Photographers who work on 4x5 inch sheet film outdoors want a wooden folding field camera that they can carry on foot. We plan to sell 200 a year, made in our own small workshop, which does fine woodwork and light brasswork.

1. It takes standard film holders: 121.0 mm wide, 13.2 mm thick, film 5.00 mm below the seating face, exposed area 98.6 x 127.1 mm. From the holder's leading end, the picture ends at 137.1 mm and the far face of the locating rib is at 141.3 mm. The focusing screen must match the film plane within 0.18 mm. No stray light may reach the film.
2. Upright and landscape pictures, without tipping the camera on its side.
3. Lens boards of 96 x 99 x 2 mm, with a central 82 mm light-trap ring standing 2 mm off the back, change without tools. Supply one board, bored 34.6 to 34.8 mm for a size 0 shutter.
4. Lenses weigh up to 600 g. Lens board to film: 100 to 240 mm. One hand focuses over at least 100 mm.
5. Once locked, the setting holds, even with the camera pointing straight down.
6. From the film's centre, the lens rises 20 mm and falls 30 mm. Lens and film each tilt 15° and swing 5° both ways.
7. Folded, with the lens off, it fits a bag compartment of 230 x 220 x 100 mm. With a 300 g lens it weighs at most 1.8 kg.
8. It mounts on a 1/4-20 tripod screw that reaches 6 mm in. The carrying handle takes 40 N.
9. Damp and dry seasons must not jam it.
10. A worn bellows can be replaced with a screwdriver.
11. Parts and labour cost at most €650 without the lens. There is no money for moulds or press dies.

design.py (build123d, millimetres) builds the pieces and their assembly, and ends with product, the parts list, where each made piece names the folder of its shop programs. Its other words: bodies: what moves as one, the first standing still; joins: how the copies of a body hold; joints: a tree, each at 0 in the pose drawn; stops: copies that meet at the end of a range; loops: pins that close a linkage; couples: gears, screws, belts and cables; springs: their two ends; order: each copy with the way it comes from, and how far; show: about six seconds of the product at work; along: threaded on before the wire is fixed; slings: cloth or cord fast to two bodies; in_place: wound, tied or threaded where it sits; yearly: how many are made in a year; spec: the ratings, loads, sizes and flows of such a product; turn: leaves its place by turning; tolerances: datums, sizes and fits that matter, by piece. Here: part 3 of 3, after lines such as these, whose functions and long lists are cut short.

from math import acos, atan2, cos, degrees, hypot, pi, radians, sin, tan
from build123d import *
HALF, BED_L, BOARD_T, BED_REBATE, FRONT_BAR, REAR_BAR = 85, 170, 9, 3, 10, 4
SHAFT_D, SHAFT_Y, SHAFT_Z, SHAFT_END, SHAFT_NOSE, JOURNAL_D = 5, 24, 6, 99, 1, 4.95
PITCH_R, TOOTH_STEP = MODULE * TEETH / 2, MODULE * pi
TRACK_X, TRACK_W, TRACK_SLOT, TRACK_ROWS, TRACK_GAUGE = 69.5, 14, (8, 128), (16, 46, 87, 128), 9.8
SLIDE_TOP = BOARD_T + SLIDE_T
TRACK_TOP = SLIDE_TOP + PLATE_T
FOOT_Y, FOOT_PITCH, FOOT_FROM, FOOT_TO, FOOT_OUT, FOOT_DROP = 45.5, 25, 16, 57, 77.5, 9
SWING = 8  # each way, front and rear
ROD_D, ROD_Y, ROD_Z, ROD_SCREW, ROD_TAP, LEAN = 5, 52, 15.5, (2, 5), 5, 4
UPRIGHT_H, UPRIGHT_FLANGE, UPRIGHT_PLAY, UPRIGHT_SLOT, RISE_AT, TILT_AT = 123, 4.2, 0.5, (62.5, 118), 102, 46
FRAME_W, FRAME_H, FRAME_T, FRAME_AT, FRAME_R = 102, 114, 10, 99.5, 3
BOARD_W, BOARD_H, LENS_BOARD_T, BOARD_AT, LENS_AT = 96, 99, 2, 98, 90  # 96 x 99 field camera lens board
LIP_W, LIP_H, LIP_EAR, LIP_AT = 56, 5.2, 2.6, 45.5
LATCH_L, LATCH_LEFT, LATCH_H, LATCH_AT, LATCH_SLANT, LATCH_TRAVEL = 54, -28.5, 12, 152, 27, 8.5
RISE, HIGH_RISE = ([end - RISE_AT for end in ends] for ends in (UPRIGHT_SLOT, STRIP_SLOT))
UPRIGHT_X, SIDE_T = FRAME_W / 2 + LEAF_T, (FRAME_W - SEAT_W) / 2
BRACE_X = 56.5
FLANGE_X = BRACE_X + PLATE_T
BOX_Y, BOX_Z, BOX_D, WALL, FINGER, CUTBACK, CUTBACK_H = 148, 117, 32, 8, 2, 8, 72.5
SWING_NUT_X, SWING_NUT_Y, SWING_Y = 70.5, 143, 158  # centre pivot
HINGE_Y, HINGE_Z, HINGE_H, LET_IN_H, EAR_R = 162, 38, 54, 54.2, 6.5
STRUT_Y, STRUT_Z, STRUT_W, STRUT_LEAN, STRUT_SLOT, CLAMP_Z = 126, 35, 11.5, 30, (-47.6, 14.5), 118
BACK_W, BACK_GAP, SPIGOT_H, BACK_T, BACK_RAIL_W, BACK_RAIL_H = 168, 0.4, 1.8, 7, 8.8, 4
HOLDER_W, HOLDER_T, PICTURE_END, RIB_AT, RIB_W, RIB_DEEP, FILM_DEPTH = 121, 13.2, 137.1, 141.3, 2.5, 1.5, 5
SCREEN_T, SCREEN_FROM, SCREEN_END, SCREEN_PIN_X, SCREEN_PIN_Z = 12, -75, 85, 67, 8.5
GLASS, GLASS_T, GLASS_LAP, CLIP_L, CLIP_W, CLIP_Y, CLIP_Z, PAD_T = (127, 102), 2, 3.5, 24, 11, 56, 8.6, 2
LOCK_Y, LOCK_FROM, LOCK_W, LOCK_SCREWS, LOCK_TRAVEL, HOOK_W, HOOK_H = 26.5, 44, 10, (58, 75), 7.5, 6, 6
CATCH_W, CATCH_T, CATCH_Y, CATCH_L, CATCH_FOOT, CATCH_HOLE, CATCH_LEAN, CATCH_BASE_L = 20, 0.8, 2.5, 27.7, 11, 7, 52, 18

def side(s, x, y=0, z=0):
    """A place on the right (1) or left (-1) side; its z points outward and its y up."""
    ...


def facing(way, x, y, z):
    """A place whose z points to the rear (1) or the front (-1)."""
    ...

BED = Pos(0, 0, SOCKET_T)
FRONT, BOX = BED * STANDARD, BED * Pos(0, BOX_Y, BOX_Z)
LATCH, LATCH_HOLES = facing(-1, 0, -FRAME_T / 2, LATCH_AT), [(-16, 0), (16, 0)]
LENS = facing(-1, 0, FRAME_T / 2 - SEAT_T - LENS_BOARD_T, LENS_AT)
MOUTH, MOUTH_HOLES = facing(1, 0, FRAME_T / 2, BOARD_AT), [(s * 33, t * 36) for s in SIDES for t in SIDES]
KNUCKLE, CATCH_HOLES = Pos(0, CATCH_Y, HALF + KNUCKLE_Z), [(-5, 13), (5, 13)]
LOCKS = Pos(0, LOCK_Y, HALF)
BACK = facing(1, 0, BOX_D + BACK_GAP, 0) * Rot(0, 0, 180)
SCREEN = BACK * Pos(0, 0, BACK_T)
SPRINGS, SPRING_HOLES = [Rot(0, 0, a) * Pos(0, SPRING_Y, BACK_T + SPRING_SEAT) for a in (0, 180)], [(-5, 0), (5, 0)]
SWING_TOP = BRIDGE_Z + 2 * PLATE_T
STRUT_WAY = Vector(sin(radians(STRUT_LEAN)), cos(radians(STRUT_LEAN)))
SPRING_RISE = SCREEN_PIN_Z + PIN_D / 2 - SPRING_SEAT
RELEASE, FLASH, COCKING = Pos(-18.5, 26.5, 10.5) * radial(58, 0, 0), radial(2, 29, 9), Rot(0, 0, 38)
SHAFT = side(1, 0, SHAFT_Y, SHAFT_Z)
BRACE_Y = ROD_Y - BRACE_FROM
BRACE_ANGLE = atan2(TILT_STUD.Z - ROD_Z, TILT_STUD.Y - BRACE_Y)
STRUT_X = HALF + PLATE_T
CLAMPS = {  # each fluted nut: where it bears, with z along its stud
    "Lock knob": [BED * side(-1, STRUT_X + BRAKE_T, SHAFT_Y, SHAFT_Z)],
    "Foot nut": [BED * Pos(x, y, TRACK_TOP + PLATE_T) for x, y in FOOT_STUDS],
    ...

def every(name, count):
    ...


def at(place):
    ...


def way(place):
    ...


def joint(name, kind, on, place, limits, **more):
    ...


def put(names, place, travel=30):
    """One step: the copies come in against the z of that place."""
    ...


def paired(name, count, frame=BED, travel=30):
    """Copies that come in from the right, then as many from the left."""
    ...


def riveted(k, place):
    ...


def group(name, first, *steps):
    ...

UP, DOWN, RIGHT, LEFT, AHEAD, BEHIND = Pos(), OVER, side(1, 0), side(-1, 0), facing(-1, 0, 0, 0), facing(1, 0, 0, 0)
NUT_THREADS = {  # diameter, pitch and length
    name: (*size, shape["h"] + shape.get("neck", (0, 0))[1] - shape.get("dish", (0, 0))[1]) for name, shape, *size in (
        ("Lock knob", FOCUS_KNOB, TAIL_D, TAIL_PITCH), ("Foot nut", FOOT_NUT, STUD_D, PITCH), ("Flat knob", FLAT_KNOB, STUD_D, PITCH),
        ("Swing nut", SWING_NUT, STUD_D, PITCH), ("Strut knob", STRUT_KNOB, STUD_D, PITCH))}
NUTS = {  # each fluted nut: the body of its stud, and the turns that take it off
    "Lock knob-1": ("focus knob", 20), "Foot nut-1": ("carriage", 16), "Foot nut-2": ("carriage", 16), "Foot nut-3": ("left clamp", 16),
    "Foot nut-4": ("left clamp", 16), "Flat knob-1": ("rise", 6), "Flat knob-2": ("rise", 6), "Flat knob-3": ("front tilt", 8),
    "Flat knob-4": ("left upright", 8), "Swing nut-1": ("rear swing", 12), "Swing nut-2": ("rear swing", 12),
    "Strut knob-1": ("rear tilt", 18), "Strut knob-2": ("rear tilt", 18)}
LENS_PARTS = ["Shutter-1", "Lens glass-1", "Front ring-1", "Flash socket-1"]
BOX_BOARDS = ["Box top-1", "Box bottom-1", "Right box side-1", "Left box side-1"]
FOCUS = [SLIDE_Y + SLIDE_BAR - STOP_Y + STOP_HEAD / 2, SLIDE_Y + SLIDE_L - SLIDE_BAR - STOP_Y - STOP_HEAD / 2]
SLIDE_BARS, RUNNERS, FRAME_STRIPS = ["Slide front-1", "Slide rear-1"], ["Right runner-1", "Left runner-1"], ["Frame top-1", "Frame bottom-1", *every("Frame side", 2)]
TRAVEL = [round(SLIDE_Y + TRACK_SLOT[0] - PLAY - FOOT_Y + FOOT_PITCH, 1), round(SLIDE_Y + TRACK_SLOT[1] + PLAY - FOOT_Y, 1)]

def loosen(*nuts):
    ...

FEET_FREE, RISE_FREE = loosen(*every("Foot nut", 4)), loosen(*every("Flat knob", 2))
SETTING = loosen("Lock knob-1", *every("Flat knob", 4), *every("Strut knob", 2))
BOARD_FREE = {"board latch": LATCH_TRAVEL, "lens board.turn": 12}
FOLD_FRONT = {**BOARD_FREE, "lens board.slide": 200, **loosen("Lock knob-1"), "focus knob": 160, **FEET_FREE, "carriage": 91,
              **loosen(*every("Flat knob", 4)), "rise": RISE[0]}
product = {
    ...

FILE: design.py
    "joins": [
        *[[part, rail, "glue"] for part in ("Bed board-1", "Bed front-1", "Bed rear-1") for rail in ("Right rail-1", "Left rail-1")],
        ["Bed front-1", "Bed board-1", "glue"], ["Bed rear-1", "Bed board-1", "glue"],
        *[[bar, runner, "glue"] for bar in SLIDE_BARS for runner in RUNNERS], *[[strip, "Lens frame-1", "glue"] for strip in FRAME_STRIPS],
        ["Scale-1", "Right rail-1", "glue"], ["Scale-2", "Left rail-1", "glue"],
        ["Gib spring-1", "Right rail-1", "glue"], ["Gib spring-2", "Left rail-1", "glue"], ["Gib spring-3", "Left rail-1", "glue"],
        *[[pin, part, "press"] for pin, hub in zip(every("Shaft pin", 3), ("Focus knob-1", *every("Pinion", 2))) for part in (hub, "Focus shaft-1")],
        ["Catch stud-1", "Bed front-1", "press"],
        *[[stud, f"Clamp bar-{k // 2 + 1}", "solder"] for k, stud in enumerate(every("Foot stud", 4))],
        *[[f"{stud}-{k}", f"{plate}-{k}", "press"] for k in (1, 2)
          for stud, plate in (("Tilt stud", "Upright"), ("Strut stud", "Stud plate"))],
        *[[rivet, plate, "stake"] for rivet, plate in zip(every("Rivet", 7), ("Right foot-1", "Left foot-1", "Right hinge plate-1",
                                                                             "Left hinge plate-1", "Swing plate-1", "Swing plate-1", "Bridge-1"))],
        *[[board, end, "glue"] for board in BOX_BOARDS[:2] for end in BOX_BOARDS[2:]],
        *[[block, BOX_BOARDS[k], "glue"] for block, boards in zip(every("Corner block", 4), ((0, 3), (0, 2), (1, 2), (1, 3))) for k in boards],
        ["Bellows-1", "Bellows frame-1", "glue"], ["Bellows-1", "Bellows plate-1", "glue"],
        *[[row, "Handle-1", "sew"] for row in every("Stitching", 2)],
        *[[f"Handle loop-{k}", f"Handle mount-{k}", "linked"] for k in (1, 2)],
        ["Catch pin-1", "Catch base-1", "press"], ["Hood-1", "Front ring-1", "press"],
        *[[pin, "Glass frame-1", "press"] for pin in every("Frame pin", 4)],
        *[[f"Clip pad-{k}", f"Glass clip-{k}", "glue"] for k in (1, 2)], ["Back seal-1", "Back panel-1", "glue"],
    ],

    "joints": [
        joint("focus knob", "hinge", "bed", BED * SHAFT, [int(degrees(end / PITCH_R)) for end in FOCUS], after=loosen("Lock knob-1"), holds_by=["Lock washer-1", "Left bearing plate-1"]),
        joint("focus", "slide", "bed", BED * facing(-1, 0, SHAFT_Y, BOARD_T), FOCUS),
        joint("carriage", "slide", "focus", BED * facing(1, TRACK_X, FOOT_Y, SLIDE_TOP), TRAVEL,
              after={**loosen("Lock knob-1"), "focus knob": 220, **FEET_FREE}, holds_by=["Foot nut-1", "Right foot-1"]),
        joint("left clamp", "slide", "focus", BED * facing(1, -TRACK_X, FOOT_Y, SLIDE_TOP), None),
        joint("front swing", "hinge", "carriage", BED * Pos(TRACK_X, FOOT_Y, TRACK_TOP), [-SWING, SWING], after={**FEET_FREE, "carriage": 25},
              holds_by=["Foot nut-3", "Left foot-1"]),
        # a working tilt needs only its own two knobs loose; the rest of "after" is for the folded end of both tilts
        joint("front tilt", "hinge", "front swing", FRONT * side(1, UPRIGHT_X), [-29.8, 81.8], after=FOLD_FRONT, holds_by=["Flat knob-3", "Front strut-1"]),
        joint("left upright", "hinge", "front swing", FRONT * side(1, -UPRIGHT_X), None),
        joint("right front strut", "hinge", "front swing", BED * side(1, FLANGE_X, BRACE_Y, ROD_Z), None),
        joint("left front strut", "hinge", "front swing", BED * side(1, -FLANGE_X, BRACE_Y, ROD_Z), None),
        # at 0 the lens stands 11.5 under the film's centre. The bolts run to the top of the uprights' slots, then the frame runs on up the bolts
        joint("rise", "slide", "front tilt", FRONT * Pos(UPRIGHT_X, 0, RISE_AT), RISE, after=RISE_FREE, holds_by=["Flat knob-1", "Upright-1"]),
        joint("high rise", "slide", "rise", FRONT * Pos(UPRIGHT_X, 0, RISE_AT), HIGH_RISE, after=RISE_FREE, holds_by=["Rise bolt-1", "Side strip-1"]),
        joint("board latch", "slide", "high rise", FRONT * LATCH * Rot(0, 0, LATCH_SLANT) * side(1, 0), [0, LATCH_TRAVEL], holds_by=["Latch washer-1", "Board latch-1"]),
        joint("rear swing", "hinge", "bed", BED * Pos(0, SWING_Y, SWING_TOP), [-SWING, SWING], after=loosen("Swing nut-1", "Swing nut-2"), holds_by=["Swing nut-1", "Swing plate-1"]),
        joint("rear tilt", "hinge", "rear swing", BED * side(1, 0, HINGE_Y, HINGE_Z), [-25.5, 91.4], after={**FOLD_FRONT, "front tilt": 81, **loosen("Strut knob-1", "Strut knob-2")}, holds_by=["Strut knob-1", "Rear strut-1"]),
        joint("right rear strut", "hinge", "rear swing", BED * side(1, STRUT_X, STRUT_Y, STRUT_Z), None),
        joint("left rear strut", "hinge", "rear swing", BED * side(1, -STRUT_X, STRUT_Y, STRUT_Z), None),
        # the catch's range ends where it lies shut; with the camera open it can swing on
        joint("catch", "hinge", "rear tilt", BOX * KNUCKLE * side(1, 0), [-50, 180 - CATCH_LEAN], holds_by=["Catch pin-1", "Catch-1"]),
        joint("right back lock", "slide", "rear tilt", BOX * LOCKS * side(1, LOCK_SCREWS[0]), [0, LOCK_TRAVEL], holds_by=["Back lock washer-1", "Right back lock-1"]),
        joint("left back lock", "slide", "rear tilt", BOX * LOCKS * side(-1, LOCK_SCREWS[0]), [0, LOCK_TRAVEL], holds_by=["Back lock washer-3", "Left back lock-1"]),
        # the frame floats on its springs, and the film holder lifts it one end first
        joint("glass frame", "slide", "rear tilt", BOX * SCREEN, [0, HOLDER_T], holds_by="load"),
        # the board tips a few degrees behind the lip and is then lifted over it
        joint("lens board", "turn-slide", "high rise", FRONT * Pos(0, -FRAME_T / 2 - 12, LIP_AT + LIP_H / 2 + LIP_EAR) * AHEAD, {"slide": [0, 200], "turn": [0, 12]},
              about=way(RIGHT), comes_out=True, holds_by=["Board latch-1", "Lens board-1"], after=BOARD_FREE),
        *[joint(nut.lower(), "screw", on, place, [0, turns * 360], pitch=NUT_THREADS[nut[:-2]][1], comes_out=True)
          for (nut, (on, turns)), place in zip(NUTS.items(), (place for places in CLAMPS.values() for place in places))],
    ],
    "stops": [{"joint": name, "at": end, "between": pair} for name, ends, pair in (
        ("focus", FOCUS[:1], ["Slide front-1", "Stop screw-1"]), ("focus", FOCUS[1:], ["Slide rear-1", "Stop screw-1"]),
        ("rise", RISE, ["Rise bolt-1", "Upright-1"]), ("high rise", HIGH_RISE, ["Rise bolt-1", "Side strip-1"]),
        ("board latch", (0, LATCH_TRAVEL), ["Board latch-1", "Latch screw-1"]),
        ("rear swing", [SWING], ["Swing bolt-1", "Bridge-1"]), ("rear swing", [-SWING], ["Swing bolt-2", "Bridge-1"])) for end in ends],
    "couples": [{"follows": "focus", "drive": "focus knob", "ratio": PITCH_R * pi / 180, "between": ["Rack-1", "Pinion-1"]}],
    "loops": [
        {"between": ["front swing", "left clamp"], "type": "slot", "at": at(BED * Pos(-TRACK_X, FOOT_Y, TRACK_TOP)), "axis": way(UP), "along": way(RIGHT)},
        {"between": ["left upright", "rise"], "type": "slot", "at": at(FRONT * side(-1, UPRIGHT_X, 0, RISE_AT)), "axis": way(RIGHT), "along": way(FRONT)},
        *[{"between": [f"{hand} front strut", body], "type": "slot", "at": at(FRONT * side(s, BRACE_X, 0, TILT_AT)), "axis": way(RIGHT),
           "along": [0, cos(BRACE_ANGLE), sin(BRACE_ANGLE)]} for s, hand, body in ((1, "right", "front tilt"), (-1, "left", "left upright"))],
        *[{"between": [f"{hand} rear strut", "rear tilt"], "type": "slot", "at": at(BED * side(s, STRUT_X, HINGE_Y, CLAMP_Z)), "axis": way(RIGHT),
           "along": [0, STRUT_WAY.X, STRUT_WAY.Y]} for s, hand in ((1, "right"), (-1, "left"))],
    ],
    "slings": [["Bellows-1", "rear tilt", "high rise"]],  # its pleats open and close
    "springs": [{"copy": f"Leaf spring-{k + 1}", "from": ["rear tilt", at(BOX * BACK * leaf)],
                 "to": ["glass frame", at(BOX * BACK * leaf * Pos(SCREEN_PIN_X, 0, SPRING_RISE))]} for k, leaf in enumerate(SPRINGS)],
    "order": [
        {"put": ["Bed board-1"]},
        put("Bed front-1", AHEAD), put("Bed rear-1", BEHIND),
        group("right rail", "Right rail-1", put("Gib spring-1", LEFT)), put("@right rail", RIGHT),
        group("left rail", "Left rail-1", put("Gib spring-3", RIGHT), put("Gib spring-2", RIGHT)), put("@left rail", LEFT), put(every("Scale", 2), UP),
        put(["Tripod socket-1", "Catch stud-1"], DOWN), put(every("Socket screw", 4), UP),
        group("right clamp", "Clamp bar-1", put(["Foot stud-1", "Foot stud-2"], UP)),
        group("left clamp", "Clamp bar-2", put(["Foot stud-3", "Foot stud-4"], UP)),
        group("slide", "Right runner-1", put(SLIDE_BARS, UP), put("Left runner-1", DOWN), put(every("Rack", 2), DOWN), put(every("Rack screw", 4), DOWN),
              put("@right clamp", UP), put("@left clamp", UP), put(every("Track", 2), UP), put(every("Track screw", 16), UP)),
        put("@slide", AHEAD, 180), put("Stop screw-1", UP),
        put(every("Pinion", 2), DOWN), put("Focus shaft-1", RIGHT, 200), put(["Shaft pin-2", "Shaft pin-3"], DOWN),
        put("Right bearing plate-1", RIGHT), put("Left bearing plate-1", LEFT), *paired("Bearing screw", 4),
        put("Drag washer-1", RIGHT), put("Focus knob-1", RIGHT), put("Shaft pin-1", UP), put("Lock washer-1", LEFT), put("Lock knob-1", LEFT),
        *[group(f"{plate} {k}", f"{plate}-{k}", put(f"{stud}-{k}", side(-s, 0))) for k, s in ((1, 1), (2, -1))
          for plate, stud in (("Upright", "Tilt stud"), ("Stud plate", "Strut stud"))],
        group("standard", "Lens frame-1", *paired("Frame side", 1), put("Frame top-1", UP), put("Frame bottom-1", DOWN),
              *paired("Rise bolt", 1), *paired("Side strip", 1), *paired("Strip screw", 3),
              put("@Upright 1", RIGHT), put("Cross rod-1", LEFT, 130), put("@Upright 2", LEFT), put("Pivot washer-8", RIGHT), put("Pivot washer-9", LEFT),
              *paired("Rod spacer", 1), *paired("Tilt spacer", 1), *paired("Front strut", 1),
              put("Right foot-1", RIGHT), put("Left foot-1", LEFT), *paired("Rod screw, thread lock", 1), *riveted(1, LEFT), *riveted(2, RIGHT),
              put(["Flat knob-1", "Flat knob-3"], RIGHT), put(["Flat knob-2", "Flat knob-4"], LEFT)),
        put("@standard", UP), put(every("Foot nut", 4), UP, 15),
        group("bracket", "Bridge-1", put(every("Swing bolt", 2), DOWN), put("Swing plate-1", UP), *riveted(7, UP), put(every("Swing nut", 2), UP),
              put("Right hinge plate-1", LEFT), put("Left hinge plate-1", RIGHT), *riveted(3, RIGHT), *riveted(4, LEFT)),
        put("@bracket", UP), *paired("Bridge screw", 4),
        group("box", "Box bottom-1", put("Right box side-1", RIGHT), put("Left box side-1", LEFT), put("Box top-1", UP), put(every("Corner block", 4), BEHIND),
              put("@Stud plate 1", RIGHT), put("@Stud plate 2", LEFT), *paired("Stud plate screw", 2),
              put(every("Back retainer", 2), DOWN), put(every("Retainer screw", 4), DOWN),
              put("Catch base-1", UP), put(every("Catch screw", 2), UP), put("Catch-1", UP), put("Catch pin-1", RIGHT),
              put(every("Handle loop", 2), UP), {"put": ["Handle mount-1"], "path": [[0, 0, 6], [40, 0, 0]]},
              {"put": ["Handle mount-2"], "path": [[0, 0, 6], [-40, 0, 0]]}, put(every("Mount screw", 4), UP),
              {"put": ["Handle-1"], "in_place": "threaded"}, {"put": every("Stitching", 2), "in_place": "threaded"}),
        put("@box", BEHIND, 160), *paired("Hinge screw", 3), *paired("Rear strut", 1), *riveted(5, RIGHT), *riveted(6, LEFT), *paired("Strut knob", 1),
        group("bellows", "Bellows-1", put("Bellows frame-1", BEHIND), put("Bellows plate-1", AHEAD)), put("@bellows", BEHIND, 160),
        put(every("Bellows frame screw", 4), BEHIND), put(every("Bellows plate screw", 4), FRONT * MOUTH, 10),
        group("glass", "Glass frame-1", put(["Frame pin-1", "Frame pin-2"], UP), put(["Frame pin-3", "Frame pin-4"], DOWN), put("Ground glass-1", BEHIND),
              put(every("Clip pad", 2), BEHIND), put(every("Glass clip", 2), BEHIND), put(every("Clip screw", 2), BEHIND)),
        group("back", "Back panel-1", put("Back seal-1", AHEAD), put("@glass", BEHIND), put(every("Leaf spring", 2), BEHIND), put(every("Spring screw", 4), BEHIND)),
        {"put": ["@back"], "turn": {"at": at(BOX * Pos(0, BOX_D + BACK_GAP + BACK_T, HOOK_H - HALF)), "axis": way(LEFT), "angle": 1}, "path": [[0, 0.12, 7], [0, 40, 0]]},
        put(["Right back lock-1", "Left back lock-1"], UP), put(every("Back lock washer", 4), UP), put(every("Back lock screw", 4), UP),
        group("lens", "Lens board-1", put([*LENS_PARTS, "Speed ring-1", "Cocking lever-1"], FRONT * LENS), put("Retaining ring-1", FRONT * BEHIND)),
        put("Board lip-1", FRONT * LENS, 8), put(every("Lip screw", 3), FRONT * LENS, 10),
        {"put": ["@lens"], "turn": {"at": at(FRONT * LENS * Pos(0, BOARD_AT - LENS_AT - BOARD_H / 2)), "axis": way(RIGHT), "angle": 5},
         "path": [[LIP_EAR * v for v in way(FRONT)], [0, -40, 0]]},
        put("Board latch-1", FRONT * LENS), put(every("Latch washer", 2), FRONT * LENS), put(every("Latch screw", 2), FRONT * LENS),
        {"put": ["Release adapter-1"], "path": [[5 * v for v in way(FRONT * LENS * RELEASE)], [0, -14, 0], [-30, 0, 40]]},
        put("Hood-1", FRONT * LENS),
    ],
    "show": [
        {"move": SETTING, "seconds": 0.5},
        {"move": {"focus knob": 900}, "seconds": 1.6},
        {"move": {"rise": RISE[1], "high rise": HIGH_RISE[1], "front tilt": 12}, "seconds": 1},
        {"move": {"rear tilt": -12}, "seconds": 0.8},
        {"move": {"focus knob": 0, "rise": 0, "high rise": 0, "front tilt": 0, "rear tilt": 0}, "seconds": 1.6},
        {"move": dict.fromkeys(SETTING, 0), "seconds": 0.5},
    ],
    "tolerances": {"Glass frame": {"datums": [[-70, 0, 0]], "features": [{"at": [GLASS[0] / 2 - 1, 0, FILM_DEPTH], "place": 0.1}]}},
    "spec": {
        "size": [218, 205, 240], "grams": 1590, "mates": [["Tripod socket-1", "1/4-20"]],
        "work": [{"drive": "focus knob", "by": "finger", "out": "focus", "travel": 130, "newtons": 8}],
        "loads": [{"on": "Handle-1", "newtons": 40, "way": [0, 0, 1]}, {"on": "Lens board-1", "newtons": 6, "way": [0, 0, -1]}],
    },
}
